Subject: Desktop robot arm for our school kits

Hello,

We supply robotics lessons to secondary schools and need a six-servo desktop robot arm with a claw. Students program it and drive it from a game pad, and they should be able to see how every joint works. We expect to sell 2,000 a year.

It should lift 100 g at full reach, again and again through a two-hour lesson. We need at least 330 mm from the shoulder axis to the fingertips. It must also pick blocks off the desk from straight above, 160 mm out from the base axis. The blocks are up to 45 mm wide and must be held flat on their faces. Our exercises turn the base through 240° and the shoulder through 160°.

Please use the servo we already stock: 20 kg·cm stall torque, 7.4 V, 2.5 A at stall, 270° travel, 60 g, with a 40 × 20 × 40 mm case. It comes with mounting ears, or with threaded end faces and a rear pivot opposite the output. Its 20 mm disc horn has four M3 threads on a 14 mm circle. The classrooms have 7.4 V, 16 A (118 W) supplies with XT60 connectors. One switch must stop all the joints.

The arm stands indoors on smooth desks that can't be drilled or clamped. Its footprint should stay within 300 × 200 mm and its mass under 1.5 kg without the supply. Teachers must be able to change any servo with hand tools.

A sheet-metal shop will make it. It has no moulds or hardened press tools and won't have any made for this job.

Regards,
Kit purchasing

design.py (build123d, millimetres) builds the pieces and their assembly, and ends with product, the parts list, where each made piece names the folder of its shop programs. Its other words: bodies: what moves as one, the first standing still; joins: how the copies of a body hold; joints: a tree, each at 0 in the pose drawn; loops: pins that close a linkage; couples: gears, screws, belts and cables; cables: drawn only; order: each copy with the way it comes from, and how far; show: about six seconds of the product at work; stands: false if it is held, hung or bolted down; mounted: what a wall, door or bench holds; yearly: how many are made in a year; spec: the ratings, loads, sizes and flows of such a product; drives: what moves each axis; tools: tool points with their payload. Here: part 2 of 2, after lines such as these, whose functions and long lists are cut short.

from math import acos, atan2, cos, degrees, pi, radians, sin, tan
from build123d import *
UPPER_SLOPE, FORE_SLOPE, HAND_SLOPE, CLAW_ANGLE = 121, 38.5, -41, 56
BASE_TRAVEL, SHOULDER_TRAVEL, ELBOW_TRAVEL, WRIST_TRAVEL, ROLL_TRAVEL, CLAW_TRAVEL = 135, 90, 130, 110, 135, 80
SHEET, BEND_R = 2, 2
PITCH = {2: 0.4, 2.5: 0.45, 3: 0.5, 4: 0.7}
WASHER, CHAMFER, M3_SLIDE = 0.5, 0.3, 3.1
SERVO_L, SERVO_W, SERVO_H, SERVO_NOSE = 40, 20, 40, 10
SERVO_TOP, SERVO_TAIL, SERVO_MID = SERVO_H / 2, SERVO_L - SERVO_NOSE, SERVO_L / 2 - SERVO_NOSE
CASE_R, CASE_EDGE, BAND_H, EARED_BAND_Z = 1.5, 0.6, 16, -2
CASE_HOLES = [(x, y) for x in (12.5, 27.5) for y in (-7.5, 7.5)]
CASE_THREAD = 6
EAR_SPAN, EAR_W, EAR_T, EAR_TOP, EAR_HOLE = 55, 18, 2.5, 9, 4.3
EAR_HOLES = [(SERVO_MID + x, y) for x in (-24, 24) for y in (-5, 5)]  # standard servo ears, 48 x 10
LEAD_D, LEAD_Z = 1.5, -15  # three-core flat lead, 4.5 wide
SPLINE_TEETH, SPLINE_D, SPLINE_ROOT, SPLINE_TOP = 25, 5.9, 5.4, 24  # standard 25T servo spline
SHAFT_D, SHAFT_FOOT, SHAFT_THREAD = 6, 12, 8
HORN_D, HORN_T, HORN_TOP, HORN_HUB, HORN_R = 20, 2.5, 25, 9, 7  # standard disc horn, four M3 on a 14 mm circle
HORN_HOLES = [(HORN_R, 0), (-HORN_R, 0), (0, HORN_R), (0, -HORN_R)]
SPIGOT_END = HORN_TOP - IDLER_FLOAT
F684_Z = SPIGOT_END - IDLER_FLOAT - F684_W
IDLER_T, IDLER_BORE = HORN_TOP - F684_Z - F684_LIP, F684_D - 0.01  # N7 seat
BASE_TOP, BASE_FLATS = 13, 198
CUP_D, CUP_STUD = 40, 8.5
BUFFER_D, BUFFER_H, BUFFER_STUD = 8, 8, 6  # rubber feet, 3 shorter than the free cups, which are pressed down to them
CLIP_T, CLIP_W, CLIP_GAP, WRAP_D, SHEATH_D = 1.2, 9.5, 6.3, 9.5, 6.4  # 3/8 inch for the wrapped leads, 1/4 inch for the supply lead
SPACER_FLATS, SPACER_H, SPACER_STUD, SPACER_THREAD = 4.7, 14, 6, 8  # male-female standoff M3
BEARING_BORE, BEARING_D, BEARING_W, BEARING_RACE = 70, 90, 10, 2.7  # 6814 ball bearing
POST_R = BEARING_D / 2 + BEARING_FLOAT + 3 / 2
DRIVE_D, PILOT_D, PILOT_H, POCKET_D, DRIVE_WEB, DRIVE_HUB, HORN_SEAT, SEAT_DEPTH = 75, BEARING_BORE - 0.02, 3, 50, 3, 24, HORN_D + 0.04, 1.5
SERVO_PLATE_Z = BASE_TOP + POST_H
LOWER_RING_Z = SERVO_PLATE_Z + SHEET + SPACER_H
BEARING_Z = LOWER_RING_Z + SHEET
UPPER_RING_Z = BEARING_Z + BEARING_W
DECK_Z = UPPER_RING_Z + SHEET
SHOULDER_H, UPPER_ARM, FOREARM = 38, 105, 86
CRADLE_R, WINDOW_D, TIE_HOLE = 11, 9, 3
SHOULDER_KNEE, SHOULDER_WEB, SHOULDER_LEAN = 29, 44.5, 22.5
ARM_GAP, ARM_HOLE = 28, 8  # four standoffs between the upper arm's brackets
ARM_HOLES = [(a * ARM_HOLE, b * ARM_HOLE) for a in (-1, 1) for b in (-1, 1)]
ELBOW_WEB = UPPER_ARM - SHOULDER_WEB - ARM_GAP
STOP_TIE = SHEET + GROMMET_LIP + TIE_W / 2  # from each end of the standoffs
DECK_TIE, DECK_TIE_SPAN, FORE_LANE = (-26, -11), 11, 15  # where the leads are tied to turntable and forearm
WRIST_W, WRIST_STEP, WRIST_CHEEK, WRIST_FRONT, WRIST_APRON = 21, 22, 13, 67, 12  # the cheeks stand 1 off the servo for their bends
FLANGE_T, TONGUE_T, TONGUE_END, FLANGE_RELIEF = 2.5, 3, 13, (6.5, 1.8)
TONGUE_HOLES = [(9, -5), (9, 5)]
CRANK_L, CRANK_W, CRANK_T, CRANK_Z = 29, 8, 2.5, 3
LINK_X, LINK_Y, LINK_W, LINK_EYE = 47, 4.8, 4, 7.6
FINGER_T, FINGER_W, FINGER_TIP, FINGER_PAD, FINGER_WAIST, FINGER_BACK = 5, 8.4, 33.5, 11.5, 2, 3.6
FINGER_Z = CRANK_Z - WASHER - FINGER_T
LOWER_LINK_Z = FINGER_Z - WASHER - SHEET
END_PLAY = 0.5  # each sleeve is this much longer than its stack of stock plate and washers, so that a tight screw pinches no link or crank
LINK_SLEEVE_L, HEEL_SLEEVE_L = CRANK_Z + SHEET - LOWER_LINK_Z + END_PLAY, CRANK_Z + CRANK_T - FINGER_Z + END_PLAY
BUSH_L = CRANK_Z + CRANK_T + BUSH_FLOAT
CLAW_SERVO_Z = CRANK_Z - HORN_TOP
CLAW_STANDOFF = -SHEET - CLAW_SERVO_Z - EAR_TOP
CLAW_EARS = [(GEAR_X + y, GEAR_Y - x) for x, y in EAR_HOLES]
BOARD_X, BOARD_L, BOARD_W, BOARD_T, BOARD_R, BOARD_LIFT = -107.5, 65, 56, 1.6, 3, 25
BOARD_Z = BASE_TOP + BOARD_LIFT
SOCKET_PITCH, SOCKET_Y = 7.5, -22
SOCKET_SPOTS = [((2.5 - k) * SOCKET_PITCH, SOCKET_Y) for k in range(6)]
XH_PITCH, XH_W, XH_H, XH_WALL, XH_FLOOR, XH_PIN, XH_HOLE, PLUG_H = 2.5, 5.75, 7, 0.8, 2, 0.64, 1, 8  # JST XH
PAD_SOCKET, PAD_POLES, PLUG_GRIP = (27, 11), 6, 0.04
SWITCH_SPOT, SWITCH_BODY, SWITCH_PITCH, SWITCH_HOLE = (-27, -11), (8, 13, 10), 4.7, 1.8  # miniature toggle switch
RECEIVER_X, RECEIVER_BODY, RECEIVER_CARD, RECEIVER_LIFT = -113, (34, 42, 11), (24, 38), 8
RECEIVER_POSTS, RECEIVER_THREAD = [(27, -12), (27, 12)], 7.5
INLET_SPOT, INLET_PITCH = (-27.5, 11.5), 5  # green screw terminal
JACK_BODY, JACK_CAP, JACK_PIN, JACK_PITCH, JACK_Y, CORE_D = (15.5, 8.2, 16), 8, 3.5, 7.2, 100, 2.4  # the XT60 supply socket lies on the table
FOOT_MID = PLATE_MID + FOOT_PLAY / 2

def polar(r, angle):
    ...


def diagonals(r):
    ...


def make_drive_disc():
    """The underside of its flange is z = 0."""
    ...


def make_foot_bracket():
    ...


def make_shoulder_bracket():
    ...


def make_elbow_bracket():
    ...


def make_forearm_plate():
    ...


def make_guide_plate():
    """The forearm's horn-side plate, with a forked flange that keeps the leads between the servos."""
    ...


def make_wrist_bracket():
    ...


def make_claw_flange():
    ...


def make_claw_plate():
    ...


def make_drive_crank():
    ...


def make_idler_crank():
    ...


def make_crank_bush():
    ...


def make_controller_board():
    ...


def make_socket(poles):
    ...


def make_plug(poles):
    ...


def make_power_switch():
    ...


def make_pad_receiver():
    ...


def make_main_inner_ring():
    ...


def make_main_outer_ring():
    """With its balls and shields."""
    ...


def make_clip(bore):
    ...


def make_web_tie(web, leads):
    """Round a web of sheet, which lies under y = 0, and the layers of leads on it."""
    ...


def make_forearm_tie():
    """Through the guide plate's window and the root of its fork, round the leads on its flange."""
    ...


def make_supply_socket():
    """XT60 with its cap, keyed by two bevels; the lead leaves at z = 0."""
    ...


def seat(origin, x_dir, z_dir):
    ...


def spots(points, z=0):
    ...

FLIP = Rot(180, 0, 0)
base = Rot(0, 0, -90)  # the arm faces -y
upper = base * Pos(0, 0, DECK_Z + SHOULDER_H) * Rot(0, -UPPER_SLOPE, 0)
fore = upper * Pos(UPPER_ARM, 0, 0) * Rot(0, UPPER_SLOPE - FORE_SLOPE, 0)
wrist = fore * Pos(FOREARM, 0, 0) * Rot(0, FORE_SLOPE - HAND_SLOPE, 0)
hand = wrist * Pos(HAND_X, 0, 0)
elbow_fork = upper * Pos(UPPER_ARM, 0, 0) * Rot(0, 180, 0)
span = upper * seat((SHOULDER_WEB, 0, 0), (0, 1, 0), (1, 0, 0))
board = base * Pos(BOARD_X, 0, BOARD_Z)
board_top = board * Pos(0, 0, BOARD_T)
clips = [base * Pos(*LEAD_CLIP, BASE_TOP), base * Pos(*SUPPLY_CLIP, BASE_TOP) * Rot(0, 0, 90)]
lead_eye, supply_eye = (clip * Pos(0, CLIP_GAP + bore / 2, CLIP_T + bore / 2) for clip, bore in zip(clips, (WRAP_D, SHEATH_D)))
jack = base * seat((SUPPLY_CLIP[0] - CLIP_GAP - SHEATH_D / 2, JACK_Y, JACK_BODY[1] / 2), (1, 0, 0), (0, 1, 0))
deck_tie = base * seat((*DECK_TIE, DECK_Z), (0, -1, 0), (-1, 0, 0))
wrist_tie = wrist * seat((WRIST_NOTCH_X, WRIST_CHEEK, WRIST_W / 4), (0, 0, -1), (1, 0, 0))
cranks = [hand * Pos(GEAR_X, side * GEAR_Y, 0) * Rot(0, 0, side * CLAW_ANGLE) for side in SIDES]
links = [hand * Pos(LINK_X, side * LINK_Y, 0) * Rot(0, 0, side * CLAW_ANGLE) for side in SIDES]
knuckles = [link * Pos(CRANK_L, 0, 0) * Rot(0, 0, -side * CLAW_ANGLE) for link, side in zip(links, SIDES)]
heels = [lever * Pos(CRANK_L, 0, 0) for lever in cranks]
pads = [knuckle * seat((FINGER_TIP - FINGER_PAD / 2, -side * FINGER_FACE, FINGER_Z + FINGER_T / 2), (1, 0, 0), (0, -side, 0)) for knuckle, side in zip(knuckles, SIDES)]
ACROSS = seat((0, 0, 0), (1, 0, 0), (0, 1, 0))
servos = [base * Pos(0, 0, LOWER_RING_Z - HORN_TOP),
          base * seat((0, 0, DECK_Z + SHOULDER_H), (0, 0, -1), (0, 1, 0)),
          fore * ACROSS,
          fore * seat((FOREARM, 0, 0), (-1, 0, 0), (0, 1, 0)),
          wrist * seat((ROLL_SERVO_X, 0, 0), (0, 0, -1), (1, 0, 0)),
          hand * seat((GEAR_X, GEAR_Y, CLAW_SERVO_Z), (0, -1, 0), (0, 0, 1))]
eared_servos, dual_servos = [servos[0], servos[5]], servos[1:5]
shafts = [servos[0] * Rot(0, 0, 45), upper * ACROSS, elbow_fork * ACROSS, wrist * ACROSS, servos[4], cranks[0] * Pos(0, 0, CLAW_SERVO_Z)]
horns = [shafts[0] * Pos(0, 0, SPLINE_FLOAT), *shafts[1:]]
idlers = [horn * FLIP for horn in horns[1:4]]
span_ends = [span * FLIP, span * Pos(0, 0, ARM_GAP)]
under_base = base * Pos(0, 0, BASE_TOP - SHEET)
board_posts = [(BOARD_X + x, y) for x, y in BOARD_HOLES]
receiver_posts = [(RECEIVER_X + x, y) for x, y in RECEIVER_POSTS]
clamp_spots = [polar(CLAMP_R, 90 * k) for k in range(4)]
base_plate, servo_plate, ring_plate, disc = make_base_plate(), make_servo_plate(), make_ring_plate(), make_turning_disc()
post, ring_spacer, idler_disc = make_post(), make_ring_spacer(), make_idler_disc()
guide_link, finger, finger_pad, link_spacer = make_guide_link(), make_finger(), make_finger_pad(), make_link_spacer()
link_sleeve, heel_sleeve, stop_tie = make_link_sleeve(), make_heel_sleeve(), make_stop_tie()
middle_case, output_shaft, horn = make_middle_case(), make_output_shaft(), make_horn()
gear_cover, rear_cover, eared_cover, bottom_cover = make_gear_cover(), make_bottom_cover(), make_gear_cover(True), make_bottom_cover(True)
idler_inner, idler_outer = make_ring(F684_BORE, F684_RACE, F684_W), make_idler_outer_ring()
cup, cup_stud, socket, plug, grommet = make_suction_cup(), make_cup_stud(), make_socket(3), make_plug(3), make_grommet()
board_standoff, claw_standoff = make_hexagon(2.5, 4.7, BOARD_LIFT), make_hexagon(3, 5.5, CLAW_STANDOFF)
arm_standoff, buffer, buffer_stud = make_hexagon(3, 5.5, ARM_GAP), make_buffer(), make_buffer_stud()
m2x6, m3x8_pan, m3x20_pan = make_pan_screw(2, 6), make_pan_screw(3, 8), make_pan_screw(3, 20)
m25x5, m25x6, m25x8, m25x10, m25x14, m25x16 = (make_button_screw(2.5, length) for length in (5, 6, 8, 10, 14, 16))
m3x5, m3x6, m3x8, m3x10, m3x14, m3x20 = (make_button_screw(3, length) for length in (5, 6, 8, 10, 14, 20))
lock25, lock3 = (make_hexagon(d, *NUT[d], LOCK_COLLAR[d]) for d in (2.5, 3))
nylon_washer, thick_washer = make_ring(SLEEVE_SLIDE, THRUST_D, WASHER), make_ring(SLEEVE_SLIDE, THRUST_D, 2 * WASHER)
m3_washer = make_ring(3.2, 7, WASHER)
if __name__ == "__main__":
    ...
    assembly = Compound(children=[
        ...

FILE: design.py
        *[base * at * post for at in spots(diagonals(POST_R), BASE_TOP)],  # Post
        *[under_base * at * FLIP * m3x10 for at in spots(diagonals(POST_R), -SHEET)],  # Post screw
        base * Pos(0, 0, SERVO_PLATE_Z) * servo_plate,  # Servo plate-1
        *[base * at * m3x10 for at in spots(EAR_HOLES, SERVO_PLATE_Z + SHEET)],  # Ear screw
        *[base * at * FLIP * lock3 for at in spots(EAR_HOLES, SERVO_PLATE_Z - EAR_T)],  # Ear nut
        *[base * at * ring_spacer for at in spots(diagonals(POST_R), SERVO_PLATE_Z + SHEET)],  # Ring spacer
        *[base * Pos(0, 0, z) * ring_plate for z in (LOWER_RING_Z, UPPER_RING_Z)],  # Ring plate
        *[base * at * m3x20_pan for at in spots(diagonals(POST_R), DECK_Z)],  # Ring screw
        base * Pos(0, 0, BEARING_Z) * make_main_outer_ring(),  # Main outer ring-1
        base * Pos(0, 0, BEARING_Z) * make_main_inner_ring(),  # Main inner ring-1
        base * Pos(0, 0, LOWER_RING_Z) * make_drive_disc(),  # Drive disc-1
        *[horns[0] * at * m3x6 for at in spots(HORN_HOLES, HORN_TOP + DRIVE_WEB)],  # Drive screw
        base * Pos(0, 0, UPPER_RING_Z) * disc,  # Turning disc-1
        *[base * at * m3x20 for at in spots(clamp_spots, DECK_Z)],  # Disc screw
        *[base * at * FLIP * lock3 for at in spots(clamp_spots, LOWER_RING_Z)],  # Disc nut
        base * Pos(0, 0, DECK_Z) * make_foot_bracket(),  # Foot bracket-1
        *[base * at * m25x10 for at in spots(diagonals(HORN_R), DECK_Z + SHEET)],  # Foot screw
        *[base * at * FLIP * lock25 for at in spots(diagonals(HORN_R), UPPER_RING_Z)],  # Foot nut

        *[at * Pos(0, 0, EARED_BAND_Z if k in (0, 5) else 0) * middle_case for k, at in enumerate(servos)],  # Servo middle case
        *[at * gear_cover for at in dual_servos],  # Servo gear cover
        *[at * rear_cover for at in dual_servos],  # Servo rear cover
        *[at * eared_cover for at in eared_servos],  # Servo eared cover
        *[at * bottom_cover for at in eared_servos],  # Servo bottom cover
        *[at * output_shaft for at in shafts],  # Servo output
        *[at * horn for at in horns],  # Horn
        *[at * Pos(0, 0, HORN_TOP) * m3x6 for at in horns[1:]],  # Spline screw
        *[at * Pos(0, 0, F684_Z) * idler_inner for at in idlers],  # Idler inner ring
        *[at * Pos(0, 0, F684_Z) * idler_outer for at in idlers],  # Idler outer ring
        *[at * Pos(0, 0, HORN_TOP - IDLER_T) * idler_disc for at in idlers],  # Idler disc
        *[at * Pos(0, 0, SPIGOT_END) * m25x6 for at in idlers],  # Spigot screw
        *[hub * at * m3x5 for hub in horns[1:4] for at in spots(HORN_HOLES, HORN_TOP + SHEET)],  # Horn screw
        *[hub * at * m25x5 for hub in idlers for at in spots(HORN_HOLES, HORN_TOP + SHEET)],  # Idler screw
        *[servos[1] * face * at * m2x6 for face in (Pos(), FLIP) for at in spots(CASE_HOLES, FOOT_MID + SHEET / 2)],  # Case screw
        *[case * face * at * m2x6 for case in servos[2:4] for face in (Pos(), FLIP) for at in spots(CASE_HOLES, SERVO_TOP + SHEET)],  # Case screw
        *[servos[4] * at * m2x6 for at in spots(CASE_HOLES, SERVO_TOP + SHEET)],  # Wrist screw

        upper * make_shoulder_bracket(),  # Shoulder bracket-1
        *[span * at * arm_standoff for at in spots(ARM_HOLES)],  # Arm standoff
        elbow_fork * make_elbow_bracket(),  # Elbow bracket-1
        *[end * at * m3x8_pan for end in span_ends for at in spots(ARM_HOLES, SHEET)],  # Arm screw
        *[end * Pos(0, 0, SHEET / 2) * grommet for end in span_ends],  # Grommet
        fore * ACROSS * Pos(0, 0, -SERVO_TOP - SHEET) * make_forearm_plate(),  # Forearm plate-1
        fore * make_guide_plate(),  # Guide plate-1
        wrist * make_wrist_bracket(),  # Wrist bracket-1

        hand * make_claw_flange(),  # Claw flange-1
        *[horns[4] * at * m3x5 for at in spots(HORN_HOLES[:2], HORN_TOP + FLANGE_T)],  # Flange screw
        hand * Pos(0, 0, -SHEET) * make_claw_plate(),  # Claw plate-1
        *[hand * at * m25x10 for at in spots(TONGUE_HOLES, TONGUE_T)],  # Tongue screw
        *[hand * at * FLIP * lock25 for at in spots(TONGUE_HOLES, -SHEET)],  # Tongue nut
        *[hand * at * claw_standoff for at in spots(CLAW_EARS, -SHEET - CLAW_STANDOFF)],  # Claw standoff
        *[hand * at * m3x6 for at in spots(CLAW_EARS)],  # Standoff screw
        *[hand * at * FLIP * m3x8 for at in spots(CLAW_EARS, CLAW_SERVO_Z + EAR_TOP - EAR_T)],  # Claw servo screw
        cranks[0] * Pos(0, 0, CRANK_Z) * make_drive_crank(),  # Drive crank-1
        *[horns[5] * at * m3x5 for at in spots(HORN_HOLES[:2], HORN_TOP + CRANK_T)],  # Crank screw
        cranks[1] * Pos(0, 0, CRANK_Z) * make_idler_crank(),  # Idler crank-1
        cranks[1] * make_crank_bush(),  # Crank bush-1
        cranks[1] * Pos(0, 0, -SHEET - WASHER) * FLIP * m3x14,  # Bush screw-1
        *[cranks[1] * Pos(0, 0, z) * m3_washer for z in (BUSH_L, -SHEET - WASHER)],  # Bush washer
        cranks[1] * Pos(0, 0, BUSH_L + WASHER) * lock3,  # Bush nut-1
        *[at * Pos(0, 0, z) * guide_link for z in (CRANK_Z, LOWER_LINK_Z) for at in links],  # Guide link
        knuckles[0] * Pos(0, 0, FINGER_Z) * finger,  # Finger-1
        knuckles[1] * Pos(0, 0, FINGER_Z + FINGER_T) * FLIP * finger,  # Finger-2
        *[at * finger_pad for at in pads],  # Finger pad
        *[at * Pos(0, 0, LOWER_LINK_Z - END_PLAY / 2) * link_sleeve for at in links + knuckles],  # Link sleeve
        *[at * Pos(0, 0, FINGER_Z) * heel_sleeve for at in heels],  # Heel sleeve
        *[at * link_spacer for at in links],  # Link spacer
        *[at * Pos(0, 0, LOWER_LINK_Z + SHEET) * thick_washer for at in links],  # Thick washer
        *[at * Pos(0, 0, CRANK_Z - WASHER) * nylon_washer for at in knuckles + heels],  # Nylon washer
        *[at * Pos(0, 0, FINGER_Z - WASHER) * nylon_washer for at in knuckles],  # Nylon washer
        *[at * Pos(0, 0, CRANK_Z + SHEET + END_PLAY / 2) * m25x16 for at in links + knuckles],  # Link screw
        *[at * Pos(0, 0, FINGER_Z + HEEL_SLEEVE_L) * m25x14 for at in heels],  # Heel screw
        *[at * Pos(0, 0, LOWER_LINK_Z - END_PLAY / 2) * FLIP * lock25 for at in links + knuckles],  # Pivot nut
        *[at * Pos(0, 0, FINGER_Z) * FLIP * lock25 for at in heels],  # Pivot nut

        *[base * at * board_standoff for at in spots(board_posts, BASE_TOP)],  # Board standoff
        *[under_base * at * FLIP * m25x6 for at in spots(board_posts)],  # Board screw
        *[base * at * m25x6 for at in spots(board_posts, BOARD_Z + BOARD_T)],  # Board screw
        board * make_controller_board(),  # Controller board-1
        *[board_top * at * socket for at in spots(SOCKET_SPOTS)],  # Servo socket
        *[board_top * at * plug for at in spots(SOCKET_SPOTS, XH_FLOOR)],  # Servo plug
        board_top * Pos(*PAD_SOCKET) * make_socket(PAD_POLES),  # Pad socket-1
        board_top * Pos(*PAD_SOCKET, XH_FLOOR) * make_plug(PAD_POLES),  # Pad plug-1
        board_top * Pos(*SWITCH_SPOT) * make_power_switch(),  # Power switch-1
        base * Pos(RECEIVER_X, 0, BASE_TOP) * make_pad_receiver(),  # Pad receiver-1
        *[under_base * at * FLIP * m25x8 for at in spots(receiver_posts)],  # Receiver screw
        clips[0] * make_clip(WRAP_D),  # Lead clip-1
        clips[1] * make_clip(SHEATH_D),  # Supply clip-1
        *[clip * Pos(0, 0, 2 * CLIP_T) * m3x10 for clip in clips],  # Clip screw
        *[clip * Pos(0, 0, -SHEET) * FLIP * lock3 for clip in clips],  # Clip nut
        deck_tie * make_web_tie(DECK_TIE_SPAN - TIE_HOLE + 1.4, 3),  # Deck tie-1
        *[end * Pos(0, 0, STOP_TIE) * stop_tie for end in span_ends],  # Stop tie
        fore * seat((FOREARM / 2, 0, 0), (0, 1, 0), (1, 0, 0)) * make_forearm_tie(),  # Forearm tie-1
        wrist_tie * make_web_tie(WRIST_W / 2, 1),  # Wrist tie-1
        jack * make_supply_socket(),  # Supply socket-1
    ])


# ---------------------------------------------------------------- product

ANODISED = "#2b2f33 anodised"


def copies(name, *numbers):
    return [f"{name}-{n}" for n in numbers]


def run(name, last, first=1):
    return copies(name, *range(first, last + 1))


def point(frame, x=0, y=0, z=0):
    return [round(v, 3) for v in (frame * Pos(x, y, z)).position]


def way(frame, x, y, z):
    return [round(v, 6) for v in ((frame * Pos(x, y, z)).position - frame.position).normalized()]


def made(name, material="aluminium 5052-H32", finish=ANODISED, **more):
    return {name: {"folder": name.lower().replace(" ", "_"), "material": material, "finish": finish, **more}}


def standard(size, *names, finish="nickel"):
    return {name: {"bought": size, "finish": finish} for name in names}


def unit(name, bought, material, finish, grams, threads=()):
    return {name: {"bought": bought, "material": material, "finish": finish, "grams": grams, **({"threads": list(threads)} if threads else {})}}


def tapped(d, points, z0, z1):
    return [{"male": False, "d": d, "pitch": PITCH[d], "from": [x, y, z0], "to": [x, y, z1]} for x, y in points]


def servo_case(n):
    covers = copies("Servo eared cover", 1 + n // 6) + copies("Servo bottom cover", 1 + n // 6) if n in (1, 6) else copies("Servo gear cover", n - 1) + copies("Servo rear cover", n - 1)
    return covers + copies("Servo middle case", n)


def servo_output(n):
    return [f"Servo output-{n}", f"Horn-{n}"] + ([f"Spline screw-{n - 1}"] if n > 1 else [])


def hub(n):
    """What turns with the bracket of pitch joint n."""
    return servo_output(n) + run("Horn screw", 4 * n - 4, 4 * n - 7) + run("Idler screw", 4 * n - 4, 4 * n - 7) + [f"Idler disc-{n - 1}", f"Idler outer ring-{n - 1}"]


def pitch_servo(n):
    return servo_case(n) + run("Case screw", 8 * n - 8, 8 * n - 15) + [f"Idler inner ring-{n - 1}", f"Spigot screw-{n - 1}"]


def hinge(name, on, moves, frame, axis, travel=None, **more):
    return {"name": name, "type": "hinge", "on": on, "moves": moves, "at": point(frame), "axis": way(frame, *axis), **({"range": travel} if travel else {}), **more}


def about(travel, now):
    return [-travel - now, travel - now]


def put(names, frame=None, side=(0, 0, 1), travel=40):
    names = [names] if isinstance(names, str) else names
    return {"put": names, "from": way(frame, *side), "travel": travel} if frame else {"put": names}


def group(name, *steps):
    return {"group": name, "steps": list(steps)}


UP, DOWN, FAR, NEAR, AHEAD, BEHIND = (0, 0, 1), (0, 0, -1), (0, 1, 0), (0, -1, 0), (1, 0, 0), (-1, 0, 0)


def servo_steps(n, frame=None, side=UP, travel=50):
    return [put(servo_case(n) + [f"Servo output-{n}"], frame, side, travel)]


def hub_steps(n):
    """Horn on the spline and idler on the spigot of pitch servo n."""
    return [put(f"Horn-{n}", base, FAR, 15),
            group(f"idler {n}", put(f"Idler disc-{n - 1}"), put([f"Idler inner ring-{n - 1}", f"Idler outer ring-{n - 1}"], base, FAR, 15)),
            put(f"@idler {n}", base, NEAR, 15)]


def fork_steps(n):
    return [put(run("Horn screw", 4 * n - 4, 4 * n - 7) + [f"Spline screw-{n - 1}"], base, FAR, 15),
            put(run("Idler screw", 4 * n - 4, 4 * n - 7) + [f"Spigot screw-{n - 1}"], base, NEAR, 15)]


def finger_steps(n):
    return [group(f"finger {n}", put(f"Finger-{n}"), put([f"Link sleeve-{n + 2}", f"Heel sleeve-{n}"], hand, UP, 15),
                  put(copies("Nylon washer", n, n + 2), hand, UP, 15), put(f"Finger pad-{n}", pads[n - 1], UP, 10)),
            put(f"@finger {n}", hand, DOWN, 50)]


def tied(*names):
    return {"put": list(names), "in_place": "tied"}


def via(body, frame, at, heading):
    return [body, point(frame, *at), way(frame, *heading)]


def lead_exit(n, body):
    end = -1 if n in (1, 6) else 1
    return via(body, servos[n - 1], (SERVO_MID + end * (SERVO_L / 2 + 0.8), 0, LEAD_Z), (end, 0, 0))


def into_plug(spot):
    return via("ground", board_top, (*spot, XH_FLOOR + PLUG_H), DOWN)


# The leads are held on every link, and each joint has its own slack between two holds: wrist tie, forearm tie, the stop ties at the standoffs, deck tie, clip.
# The base's slack is a free loop in spiral wrap beside the tower.
BASE_LOOP = [((-44, -12, 83), (-1, -0.4, 0.5)), ((-66, -47, 100), (-0.1, -1, 0.1)), ((-64, -88, 74), (0.1, -0.4, -1)), ((-72, -81, 30), (-0.5, 0.95, -1)),
             ((-103, -44, 19), (-1, 0.45, 0.05))]
LANES = {2: 0, 3: -2.7, 4: -0.9, 5: 0.9, 6: 2.7}


def to_socket(n):
    """From the deck tie through the base's loop and the clip, then up into socket n."""
    x, y = SOCKET_SPOTS[n - 1]
    left, up = polar(1.4, 72 * n)
    loop = [via("ground", base, Vector(at) - Vector(UP).cross(Vector(heading)).normalized() * left + (0, 0, up), heading) for at, heading in BASE_LOOP]
    return [via("turntable", deck_tie, (-left, 1.5 * LEAD_D + up, 0), UP), *loop, *[via("ground", lead_eye, (along, left, up), BEHIND) for along in (CLIP_W / 2, -CLIP_W / 2)],
            via("ground", lead_eye, (-17 - up, left, 14), UP), via("ground", board_top, (x - 12, y - 20 + left, 10 + 2 * up), (1, 0.1, 0.5)),
            via("ground", board_top, (x, y - 9, 19), FAR), into_plug((x, y))]


def down_the_arm(n):
    """From the forearm tie round the elbow servo, between the standoffs, and in a bow behind the shoulder servo."""
    lane = LANES[n]
    return [via("forearm", fore, (FOREARM / 2, FORE_LANE + lane, 13.5), BEHIND), via("forearm", fore, (15, FORE_LANE + lane - 2, 18), (-1, -0.1, 0.3)),
            via("forearm", fore, (-16, 7 + lane, 21), (-1, -0.2, -0.5)), via("upper arm", upper, (UPPER_ARM - 17, 2 + lane, 12), (-0.25, -0.2, -1)),
            via("upper arm", upper, (UPPER_ARM - ELBOW_WEB + STOP_TIE, lane, 0), BEHIND), via("upper arm", upper, (SHOULDER_WEB - STOP_TIE, lane, 0), BEHIND),
            via("upper arm", upper, (28, lane, 13), (0, 0, 1)), via("turntable", base, (-54, lane - 3, DECK_Z + 44), (-0.2, -0.1, -1)),
            via("turntable", base, (-34, lane - 7, DECK_Z + 24), (1, -0.1, -0.3)), via("turntable", base, (-15, lane - 10, DECK_Z + 11), DOWN), *to_socket(n)]


def over_the_wrist(n):
    """From the wrist tie on the far cheek, over the pitch servo."""
    lane = LANES[n]
    return [via("wrist", wrist_tie, (2.2 if n == 5 else -2.2, LEAD_D / 2, 0), DOWN), via("wrist", wrist, (23, FORE_LANE + lane - 1, 14), (-0.6, 0, 1)),
            via("wrist", wrist, (8, FORE_LANE + lane - 1, 24), (-1, 0, 0.1)), via("forearm", fore, (FOREARM - 8, FORE_LANE + lane, 20), (-1, 0, -0.4)), *down_the_arm(n)]


def supply_lead(side):
    """From the clip to the socket, side mm off the sheath's middle."""
    return [*[via("ground", supply_eye, (along, side, 0), AHEAD) for along in (-CLIP_W, CLIP_W)], via("ground", jack, (-side, 0, 0), UP)]


def supply_core(side, finish):
    """From one pole of the terminal into the sheath."""
    x, y = INLET_SPOT[0] - 4.6, INLET_SPOT[1] + side * INLET_PITCH / 2
    return {"d": CORE_D, "finish": finish, "through": [
        via("ground", board_top, (x, y, 4), BEHIND), via("ground", board_top, (x - 14 + 1.5 * side, y + 8, -6), (-0.1, 0.6, -1)), *supply_lead(-side * CORE_D / 2)]}


leads = [
    [lead_exit(1, "ground"), via("ground", base, (-45, -6, BASE_TOP + 14), (-1, -0.3, 0.4)), via("ground", board_top, (BOARD_L / 2 + 6, -18, 10), (-0.5, -0.2, 1)),
     via("ground", board_top, (SOCKET_SPOTS[0][0] + 9, SOCKET_Y, 19), BEHIND), into_plug(SOCKET_SPOTS[0])],
    [lead_exit(2, "turntable"), via("turntable", base, (-4.5, LEAD_Z, DECK_Z + 2.8), BEHIND), *to_socket(2)],
    [lead_exit(3, "forearm"), via("forearm", fore, (45, -12, 4), (1, 0.4, 0.8)), via("forearm", fore, (53, 2, 15), (0.2, 1, 0)), *down_the_arm(3)],
    [lead_exit(4, "forearm"), via("forearm", fore, (48, -14, 7), (0, 0.2, 1)), via("forearm", fore, (56, 2, 16), (0.2, 1, 0)), *down_the_arm(4)],
    [lead_exit(5, "wrist"), via("wrist", wrist, (32, 7, -38), (0.3, 1, 0)), via("wrist", wrist, (41, 14, -24), (0.3, 0, 1)), via("wrist", wrist, (43, 14, -5), UP), *over_the_wrist(5)],
    [lead_exit(6, "hand"), via("hand", hand, (22, 34, -41), (-1, 0.2, -0.5)),
     via("wrist", wrist, (62, 36, -58), (-1, 0, -0.3)), via("wrist", wrist, (44, 30, -44), (0, -0.3, 1)),  # the bight that the roll takes up
     via("wrist", wrist, (54, 19, -10), (0.1, -0.3, 1)), via("wrist", wrist, (44, 15, 7), (-1, -0.1, 0.15)), *over_the_wrist(6)],
    [via("ground", base, (RECEIVER_X + RECEIVER_BODY[0] / 2 + 12, 4, BASE_TOP + RECEIVER_LIFT + 5.5), AHEAD), via("ground", board_top, (BOARD_L / 2 + 11, 10, 6), (0, 0.15, 1)),
     via("ground", board_top, (PAD_SOCKET[0] + 8, PAD_SOCKET[1], 18), BEHIND), into_plug(PAD_SOCKET)],
]
wrap = [*[via("ground", base, at, heading) for at, heading in BASE_LOOP], *[via("ground", lead_eye, (along, 0, 0), BEHIND) for along in (CLIP_W / 2, -CLIP_W / 2)]]
cables = [*[{"d": LEAD_D, "finish": "black rubber", "through": through} for through in leads], {"d": WRAP_D, "finish": "black plastic", "through": wrap},
          supply_core(-1, "red rubber"), supply_core(1, "black rubber"), {"d": SHEATH_D, "finish": "black rubber", "through": supply_lead(0)}]

SERVO = "digital metal-gear servo 20 kg cm, 270 degrees, 7.4 V 2.5 A, with eared or dual-shaft shell"
CASE, MAGENTA, BRIGHT = "#26292d plastic", "#c4145f paint", "aluminium"
DRIVEN = ["base", "shoulder", "elbow", "wrist pitch", "wrist roll", "claw"]
CLAW_RANGE = [-CLAW_ANGLE, CLAW_TRAVEL - CLAW_ANGLE]
WRIST_STRAIGHT = {"wrist pitch": FORE_SLOPE - HAND_SLOPE}  # shoulder and elbow have their whole range with the links beyond them stretched out
PAYLOAD = 0.1
claw_grip = (LINK_X + CRANK_L * cos(radians(CLAW_ANGLE)) + FINGER_TIP - FINGER_PAD / 2, 0, 0)

product = {
    "name": "Six-servo desktop robot arm",
    "yearly": 2000,
    "pieces": {
        **made("Base plate"), **made("Ballast plate", "mild steel S235", "#2b2f33 paint"), **made("Servo plate"), **made("Ring plate"), **made("Turning disc"),
        **made("Drive disc", "aluminium 6061-T6"), **made("Post", "brass C360", "brass"),
        **made("Foot bracket"), **made("Shoulder bracket"), **made("Elbow bracket"),
        **made("Forearm plate"), **made("Guide plate"), **made("Wrist bracket"), **made("Idler disc", "aluminium 6061-T6", BRIGHT),
        **made("Claw flange", "aluminium 6061-T6"), **made("Claw plate"), **made("Drive crank"), **made("Idler crank"),
        **made("Crank bush", "brass C360", "brass"), **made("Link spacer", "aluminium 6061-T6", BRIGHT), **made("Guide link"), **made("Finger"),
        **made("Link sleeve", "brass C360", "brass"), **made("Heel sleeve", "brass C360", "brass"), **made("Finger pad", "rubber NBR", "black rubber"),
        **made("Controller board", "FR4", "black plastic"),
        # Each servo weighs 60 g: the gears lie in the top cover, motor and potentiometer in the middle case, the driver in the bottom cover.
        **unit("Servo gear cover", SERVO, "PA6-GF30", CASE, 20, tapped(2, CASE_HOLES, SERVO_TOP, SERVO_TOP - CASE_THREAD)),
        **unit("Servo eared cover", SERVO, "PA6-GF30", CASE, 21),
        **unit("Servo middle case", SERVO, "aluminium 6063-T6", MAGENTA, 27),
        **unit("Servo rear cover", SERVO, "PA6-GF30", CASE, 9, tapped(2, CASE_HOLES, -SERVO_TOP, CASE_THREAD - SERVO_TOP) + tapped(2.5, [(0, 0)], -SPIGOT_END, SHAFT_THREAD - SPIGOT_END)),
        **unit("Servo bottom cover", SERVO, "PA6-GF30", CASE, 8),
        **unit("Servo output", SERVO, "steel C45", "steel", 4, tapped(3, [(0, 0)], SPLINE_TOP, SPLINE_TOP - SHAFT_THREAD)),
        **unit("Horn", "25T aluminium disc horn 20 mm, 4 x M3", "aluminium 6061-T6", BRIGHT, 2, tapped(3, HORN_HOLES, HORN_TOP, HORN_TOP - HORN_T)),
        **unit("Main outer ring", "ball bearing 6814ZZ 70x90x10", "bearing steel 100Cr6", "chrome", 88),
        **unit("Main inner ring", "ball bearing 6814ZZ 70x90x10", "bearing steel 100Cr6", "chrome", 46),
        **unit("Idler outer ring", "flanged ball bearing F684ZZ 4x9x4", "bearing steel 100Cr6", "steel", 0.8),
        **unit("Idler inner ring", "flanged ball bearing F684ZZ 4x9x4", "bearing steel 100Cr6", "steel", 0.3),
        **unit("Suction cup", "suction cup 40 mm with M4 stud", "PVC", "#c3cbf0 plastic", 6),
        **unit("Cup stud", "suction cup 40 mm with M4 stud", "mild steel S235", "nickel", 2,
               [{"male": True, "d": 4, "pitch": PITCH[4], "from": [0, 0, BASE_TOP - SHEET], "to": [0, 0, BASE_TOP - SHEET + CUP_STUD]}]),
        **unit("Buffer", "rubber buffer 8 x 8 with M3 x 6 stud", "rubber", "black rubber", 0.4),
        **unit("Buffer stud", "rubber buffer 8 x 8 with M3 x 6 stud", "mild steel S235", "nickel", 0.6,
               [{"male": True, "d": 3, "pitch": PITCH[3], "from": [0, 0, BASE_TOP - SHEET], "to": [0, 0, BASE_TOP - SHEET + BUFFER_STUD]}]),
        **unit("Ring spacer", "brass hexagon standoff M3 x 14 + 6, male-female", "brass C360", "brass", 2,
               [{"male": True, "d": 3, "pitch": PITCH[3], "from": [0, 0, 0], "to": [0, 0, -SPACER_STUD]}, *tapped(3, [(0, 0)], SPACER_H, SPACER_H - SPACER_THREAD)]),
        **unit("Board standoff", "brass hexagon standoff M2.5 x 25", "brass C360", "brass", 3, tapped(2.5, [(0, 0)], 0, BOARD_LIFT)),
        **unit("Claw standoff", "black aluminium hexagon standoff M3 x 11", "aluminium 6061-T6", ANODISED, 0.6, tapped(3, [(0, 0)], 0, CLAW_STANDOFF)),
        **unit("Arm standoff", "black aluminium hexagon standoff M3 x 28", "aluminium 6061-T6", ANODISED, 1.4, tapped(3, [(0, 0)], 0, ARM_GAP)),
        **unit("Servo socket", "JST XH socket B3B-XH-A, 3 A", "PA6", "white plastic", 0.3),
        **unit("Servo plug", "JST XH plug XHP-3 with crimp contacts, 3 A", "PA6", "white plastic", 0.3),
        **unit("Pad socket", "JST XH socket B6B-XH-A, 3 A", "PA6", "white plastic", 0.5),
        **unit("Pad plug", "JST XH plug XHP-6 with crimp contacts, 3 A", "PA6", "white plastic", 0.4),
        **unit("Power switch", "miniature toggle switch for boards, 28 V 5 A", "PA6", "red plastic", 4),
        **unit("Pad receiver", "2.4 GHz game-pad receiver on its adapter card, 5 V 0.05 A", "ABS", "black plastic", 18, tapped(2.5, RECEIVER_POSTS, 0, RECEIVER_THREAD)),
        **unit("Supply socket", "XT60 supply socket, 30 A, with sheathed lead 2 x 1.5 mm2", "PA6", "black plastic", 16),
        **unit("Grommet", "slit rubber grommet 9 x 12 x 2", "rubber", "black rubber", 0.5),
        **unit("Lead clip", "nylon P-clip 9.5 mm", "PA6", "black plastic", 0.7),
        **unit("Supply clip", "nylon P-clip 6.4 mm", "PA6", "black plastic", 0.5),
        **{name: {"bought": "nylon cable tie 2.5 x 100", "material": "PA6", "finish": "black plastic", "grams": 0.15} for name in ("Deck tie", "Stop tie", "Forearm tie", "Wrist tie")},
        **unit("Nylon washer", "nylon washer 4.1 x 7 x 0.5", "PA6", "black plastic", 0.02),
        **unit("Thick washer", "nylon washer 4.1 x 7 x 1", "PA6", "black plastic", 0.03),
        **standard("ISO7045 M2x6", "Case screw"), **standard("ISO7045 M2x6", "Wrist screw", finish="blackened steel"),
        **standard("ISO7045 M3x20", "Ring screw"),  # the 2 mm ring can't take a countersink, so the heads stand on it
        **standard("ISO7380 M3x20", "Disc screw", finish="blackened steel"),  # likewise on the upper disc
        **standard("ISO7380 M3x5", "Horn screw", "Flange screw", "Crank screw"),
        **standard("ISO7380 M2.5x5", "Idler screw"), **standard("ISO7380 M2.5x6", "Spigot screw", "Board screw"), **standard("ISO7380 M2.5x8", "Receiver screw"),
        **standard("ISO7380 M2.5x10", "Foot screw"), **standard("ISO7380 M2.5x10", "Tongue screw", finish="blackened steel"),
        **standard("ISO7380 M2.5x14", "Heel screw"), **standard("ISO7380 M2.5x16", "Link screw"),
        **standard("ISO7380 M3x6", "Spline screw", "Drive screw"), **standard("ISO7380 M3x6", "Standoff screw", finish="blackened steel"),
        **standard("ISO7380 M3x10", "Post screw"), **standard("ISO7045 M3x8", "Arm screw"), **standard("ISO7380 M3x8", "Claw servo screw", finish="blackened steel"),
        **standard("ISO7380 M3x14", "Bush screw"), **standard("ISO7380 M3x10", "Ear screw", "Clip screw", finish="blackened steel"),
        **standard("ISO4032 M4", "Cup nut"), **standard("ISO4032 M3", "Buffer nut"), **standard("ISO10511 M2.5", "Foot nut", "Pivot nut", "Tongue nut"), **standard("ISO10511 M3", "Bush nut"),
        **standard("ISO10511 M3", "Disc nut", "Ear nut", "Clip nut", finish="blackened steel"),
        **standard("ISO7089 M3", "Bush washer"),
    },
    "bodies": {
        "ground": ["Base plate-1"],
        "turntable": ["Main inner ring-1", "Foot bracket-1", "Turning disc-1", "Drive disc-1", *run("Disc screw", 4), *run("Disc nut", 4), *run("Foot screw", 4),
                      *run("Foot nut", 4), *servo_output(1), *run("Drive screw", 4), *pitch_servo(2), "Deck tie-1"],
        "upper arm": ["Shoulder bracket-1", *run("Arm standoff", 4), "Elbow bracket-1", *run("Arm screw", 8), *run("Grommet", 2), *run("Stop tie", 2), *hub(2), *hub(3)],
        "forearm": ["Forearm plate-1", "Guide plate-1", *pitch_servo(3), *pitch_servo(4), "Forearm tie-1"],
        "wrist": ["Wrist bracket-1", *hub(4), *servo_case(5), *run("Wrist screw", 4), "Wrist tie-1"],
        "hand": ["Claw plate-1", "Claw flange-1", *servo_output(5), *run("Flange screw", 2), *run("Tongue screw", 2), *run("Tongue nut", 2), *servo_case(6),
                 *run("Claw standoff", 4), *run("Standoff screw", 4), *run("Claw servo screw", 4), "Crank bush-1", "Bush screw-1", *run("Bush washer", 2), "Bush nut-1",
                 *run("Link sleeve", 2), *run("Link spacer", 2), *run("Thick washer", 2), *run("Link screw", 2), *run("Pivot nut", 2)],
        "drive crank": ["Drive crank-1", *servo_output(6), *run("Crank screw", 2)],
        "idler crank": ["Idler crank-1"],
        **{f"finger {n}": [f"Finger-{n}", f"Finger pad-{n}", f"Heel sleeve-{n}", f"Link sleeve-{n + 2}", f"Heel screw-{n}", f"Link screw-{n + 2}",
                           *copies("Pivot nut", n + 2, n + 4), *copies("Nylon washer", n, n + 2, n + 4)] for n in (1, 2)},
        **{f"link {n}": [f"Guide link-{n}"] for n in (1, 2, 3, 4)},
    },
    "joins": [*[[f"Idler outer ring-{n}", f"Idler disc-{n}", "press"] for n in (1, 2, 3)],
              *[[f"Link sleeve-{n}", "Claw plate-1", "press"] for n in (1, 2)],
              *[[name, f"Finger-{n}", "press"] for n in (1, 2) for name in (f"Link sleeve-{n + 2}", f"Heel sleeve-{n}")],
              *[[f"Finger pad-{n}", f"Finger-{n}", "glue"] for n in (1, 2)],
              ["Deck tie-1", "Turning disc-1", "tie"], ["Forearm tie-1", "Guide plate-1", "tie"], ["Wrist tie-1", "Wrist bracket-1", "tie"],
              *[[name, "Controller board-1", "solder"] for name in (*run("Servo socket", 6), "Pad socket-1", "Power switch-1")],
              *[[f"Servo plug-{n}", f"Servo socket-{n}", "press"] for n in range(1, 7)], ["Pad plug-1", "Pad socket-1", "press"]],
    "joints": [
        hinge("base", "ground", "turntable", Pos(0, 0, BEARING_Z + BEARING_W / 2), UP, about(BASE_TRAVEL, 0)),
        hinge("shoulder", "turntable", "upper arm", upper, NEAR, about(SHOULDER_TRAVEL, UPPER_SLOPE - 90), after={"elbow": UPPER_SLOPE - FORE_SLOPE, **WRIST_STRAIGHT}),
        hinge("elbow", "upper arm", "forearm", fore, NEAR, about(ELBOW_TRAVEL, FORE_SLOPE - UPPER_SLOPE), after={"shoulder": 90 - UPPER_SLOPE, **WRIST_STRAIGHT}),
        hinge("wrist pitch", "forearm", "wrist", wrist, NEAR, about(WRIST_TRAVEL, HAND_SLOPE - FORE_SLOPE)),
        hinge("wrist roll", "wrist", "hand", hand, AHEAD, about(ROLL_TRAVEL, 0)),
        hinge("claw", "hand", "drive crank", cranks[0], UP, CLAW_RANGE),
        hinge("idler crank", "hand", "idler crank", cranks[1], UP),
        hinge("finger 1", "drive crank", "finger 1", heels[0], UP),
        hinge("finger 2", "idler crank", "finger 2", heels[1], UP),
        *[hinge(f"link {k + 1}", "hand", f"link {k + 1}", links[k % 2], UP) for k in range(4)],
    ],
    "loops": [{"between": [f"link {k + 1}", f"finger {k % 2 + 1}"], "at": point(knuckles[k % 2]), "axis": way(hand, *UP)} for k in range(4)],
    "couples": [{"follows": "idler crank", "drive": "claw", "ratio": -1, "between": ["Idler crank-1", "Drive crank-1"]}],
    # Stall torque 20 kg cm, half of it for steady work; 60 degrees in 0.16 s; no brakes.
    "drives": [{"joint": joint, "by": [servo_case(n)[0], f"Servo output-{n}"], "rated": 1.0, "peak": 1.96, "speed": 375, "brake": False} for n, joint in enumerate(DRIVEN, 1)],
    "stands": False, "mounted": run("Suction cup", 6),  # drawn on its free cups; they are pressed down until it stands on the buffers, which keep it upright if the suction leaks away
    "tools": [{"on": "Claw plate-1", "at": point(hand, *claw_grip), "payload_kg": PAYLOAD}],
    # Rails: 7.4 V, 16 A from the mains supply, which limits its own current, by the XT60 socket (30 A) and a clipped 1.5 mm2 lead to the green terminal (17.5 A).
    # Six servos at stall take 15 A. A 15 A fuse, for when a battery pack feeds it, leads to two MOSFETs back to back (60 A): they block swapped poles,
    # and the power switch, which is the stop, works their gates and so cuts every drive.
    # 5 V, 0.3 A from the processor module's regulator for buzzer, sensor sockets and receiver; from that, 3.3 V, 0.03 A by a small regulator for the flash memory.
    # The module has a 0.5 A fuse and a reservoir of its own behind a diode, which carries it over the servos' starts and keeps its USB supply off them.
    # Each servo holds its own motor driver and potentiometer and has no brake: the arm sinks when the power is cut. Servo n takes 7.4 V (2.5 A at stall)
    # and its pulse from socket n (3 A), behind a 2.6 A resettable fuse, through one three-core flat lead of 0.33 mm2. A shunt in the claw's return lets
    # the processor stop closing at 0.5 A, a grip of about 7 N. The receiver has a six-core lead to the pad socket.
    "cables": cables,
    "order": [
        put("Base plate-1"),
        put(run("Post", 4) + run("Board standoff", 4) + ["Pad receiver-1"], base, UP),
        put("Ballast plate-1", base, DOWN, 15),
        put(run("Post screw", 4) + run("Board screw", 4) + run("Receiver screw", 2), base, DOWN, 15),
        *[put([f"Suction cup-{n}", f"Cup stud-{n}"], base, DOWN, 20) for n in range(1, 7)],
        *[put([f"Buffer-{n}", f"Buffer stud-{n}"], base, DOWN, 20) for n in range(1, 9)],
        put(run("Cup nut", 6) + run("Buffer nut", 8), base, UP, 20),
        group("base drive", put("Servo plate-1"), *servo_steps(1, base, DOWN), put(run("Ear screw", 4), base, UP, 20), put(run("Ear nut", 4), base, DOWN, 35)),
        put("@base drive", base, UP, 60),
        put(run("Ring spacer", 4), base, UP, 20),
        put("Ring plate-1", base, UP, 20),

        group("foot", put("Turning disc-1"), put("Foot bracket-1", base, UP, 10), put(run("Foot screw", 4), base, UP), put(run("Foot nut", 4), base, DOWN, 15), tied("Deck tie-1")),
        group("turntable", put("Drive disc-1"), put("Horn-1", base, DOWN, 15), put(run("Drive screw", 4), base, UP, 15),
              put(["Main inner ring-1", "Main outer ring-1"], base, UP, 20), put("@foot", base, UP, 20),
              put(run("Disc screw", 4), base, UP, 50), put(run("Disc nut", 4), base, DOWN, 15)),
        put("@turntable", base, UP, 30),  # the spline centres the bearing, which floats between the ring screws until they are tight
        put("Ring plate-2", base, UP, 50),
        put(run("Ring screw", 4), base, UP, 70),  # crosswise, to 0.2 N m
        *servo_steps(2, base, UP),
        put(run("Case screw", 4), base, FAR, 15), put(run("Case screw", 8, 5), base, NEAR, 15),
        *hub_steps(2),
        group("upper arm", put("Shoulder bracket-1"), put(run("Arm standoff", 4), upper, AHEAD, 15), put(run("Arm screw", 4), upper, BEHIND, 70),
              put("Elbow bracket-1", upper, AHEAD, 15), put(run("Arm screw", 8, 5), upper, AHEAD, 60),
              put("Grommet-1", upper, BEHIND, 15), put("Grommet-2", upper, AHEAD, 15)),
        put("@upper arm", upper, AHEAD, 50), *fork_steps(2),
        group("forearm", put("Guide plate-1"), *servo_steps(3, base, NEAR), *servo_steps(4, base, NEAR),
              put(run("Case screw", 12, 9) + run("Case screw", 20, 17), base, FAR, 15), put("Forearm plate-1", base, NEAR, 15),
              put(run("Case screw", 16, 13) + run("Case screw", 24, 21), base, NEAR, 15), *hub_steps(3), *hub_steps(4)),
        put("@forearm", upper, AHEAD, 50), *fork_steps(3),
        group("wrist", put("Wrist bracket-1"), *servo_steps(5, wrist, BEHIND, 90), put(run("Wrist screw", 4), wrist, AHEAD, 15),
              put("Horn-5", wrist, AHEAD, 15), put("Spline screw-4", wrist, AHEAD, 15), put("Claw flange-1", wrist, AHEAD, 15), put(run("Flange screw", 2), wrist, AHEAD, 25)),
        put("@wrist", wrist, AHEAD, 50), *fork_steps(4),
        group("claw", put("Claw plate-1"), put(run("Link sleeve", 2), hand, UP, 15), put(run("Claw standoff", 4), hand, DOWN, 15), put(run("Standoff screw", 4), hand, UP, 20),
              put("Crank bush-1", hand, UP, 20), put("Bush washer-2", hand, DOWN, 25), put("Bush screw-1", hand, DOWN, 25), put("Idler crank-1", hand, UP, 20),
              put("Bush washer-1", hand, UP, 20), put("Bush nut-1", hand, UP, 20),
              *servo_steps(6, hand, DOWN, 30), put(run("Claw servo screw", 4), hand, DOWN, 40),
              put("Horn-6", hand, UP, 20), put("Spline screw-5", hand, UP, 20), put("Drive crank-1", hand, UP, 20), put(run("Crank screw", 2), hand, UP, 20),
              *finger_steps(1), *finger_steps(2), put(run("Link spacer", 2), hand, UP, 20), put(run("Guide link", 2), hand, UP, 20),
              put(run("Nylon washer", 6, 5) + run("Thick washer", 2), hand, DOWN, 50), put(run("Guide link", 4, 3), hand, DOWN, 50),
              put(run("Link screw", 4) + run("Heel screw", 2), hand, UP, 30), put(run("Pivot nut", 6), hand, DOWN, 50)),
        put("@claw", hand, AHEAD, 30),
        put(run("Tongue screw", 2), hand, UP, 30), put(run("Tongue nut", 2), hand, DOWN, 50),
        group("controller", put("Controller board-1"), put(run("Servo socket", 6) + ["Pad socket-1", "Power switch-1"], base, UP, 20)),
        put("@controller", base, UP, 40),
        put(run("Board screw", 8, 5), base, UP, 30),
        put(run("Servo plug", 6) + ["Pad plug-1", "Supply socket-1"], base, UP, 20),
        tied("Wrist tie-1", "Forearm tie-1", *run("Stop tie", 2)),
        put(["Lead clip-1", "Supply clip-1"], base, UP, 20), put(run("Clip screw", 2), base, UP, 20), put(run("Clip nut", 2), base, DOWN, 10),
    ],
    "show": [
        {"move": {"base": -50, "shoulder": -30, "elbow": 15, "wrist pitch": 10, "claw": 15}, "seconds": 1},
        {"move": {"shoulder": -62, "elbow": 8, "wrist pitch": 28}, "seconds": 0.9},
        {"move": {"claw": -28}, "seconds": 0.5},
        {"move": {"shoulder": -15, "elbow": 45, "wrist pitch": 50}, "seconds": 0.9},
        {"move": {"base": 60, "wrist roll": 90}, "seconds": 1.1},
        {"move": {"shoulder": -62, "elbow": 8, "wrist pitch": 28}, "seconds": 0.9},
        {"move": {"claw": 15}, "seconds": 0.4},
        {"move": {"base": 0, "shoulder": 0, "elbow": 0, "wrist pitch": 0, "wrist roll": 0, "claw": 0}, "seconds": 1.1},
    ],
    "spec": {"grams": 1350, "volts": 7.4, "watts": 118},
}
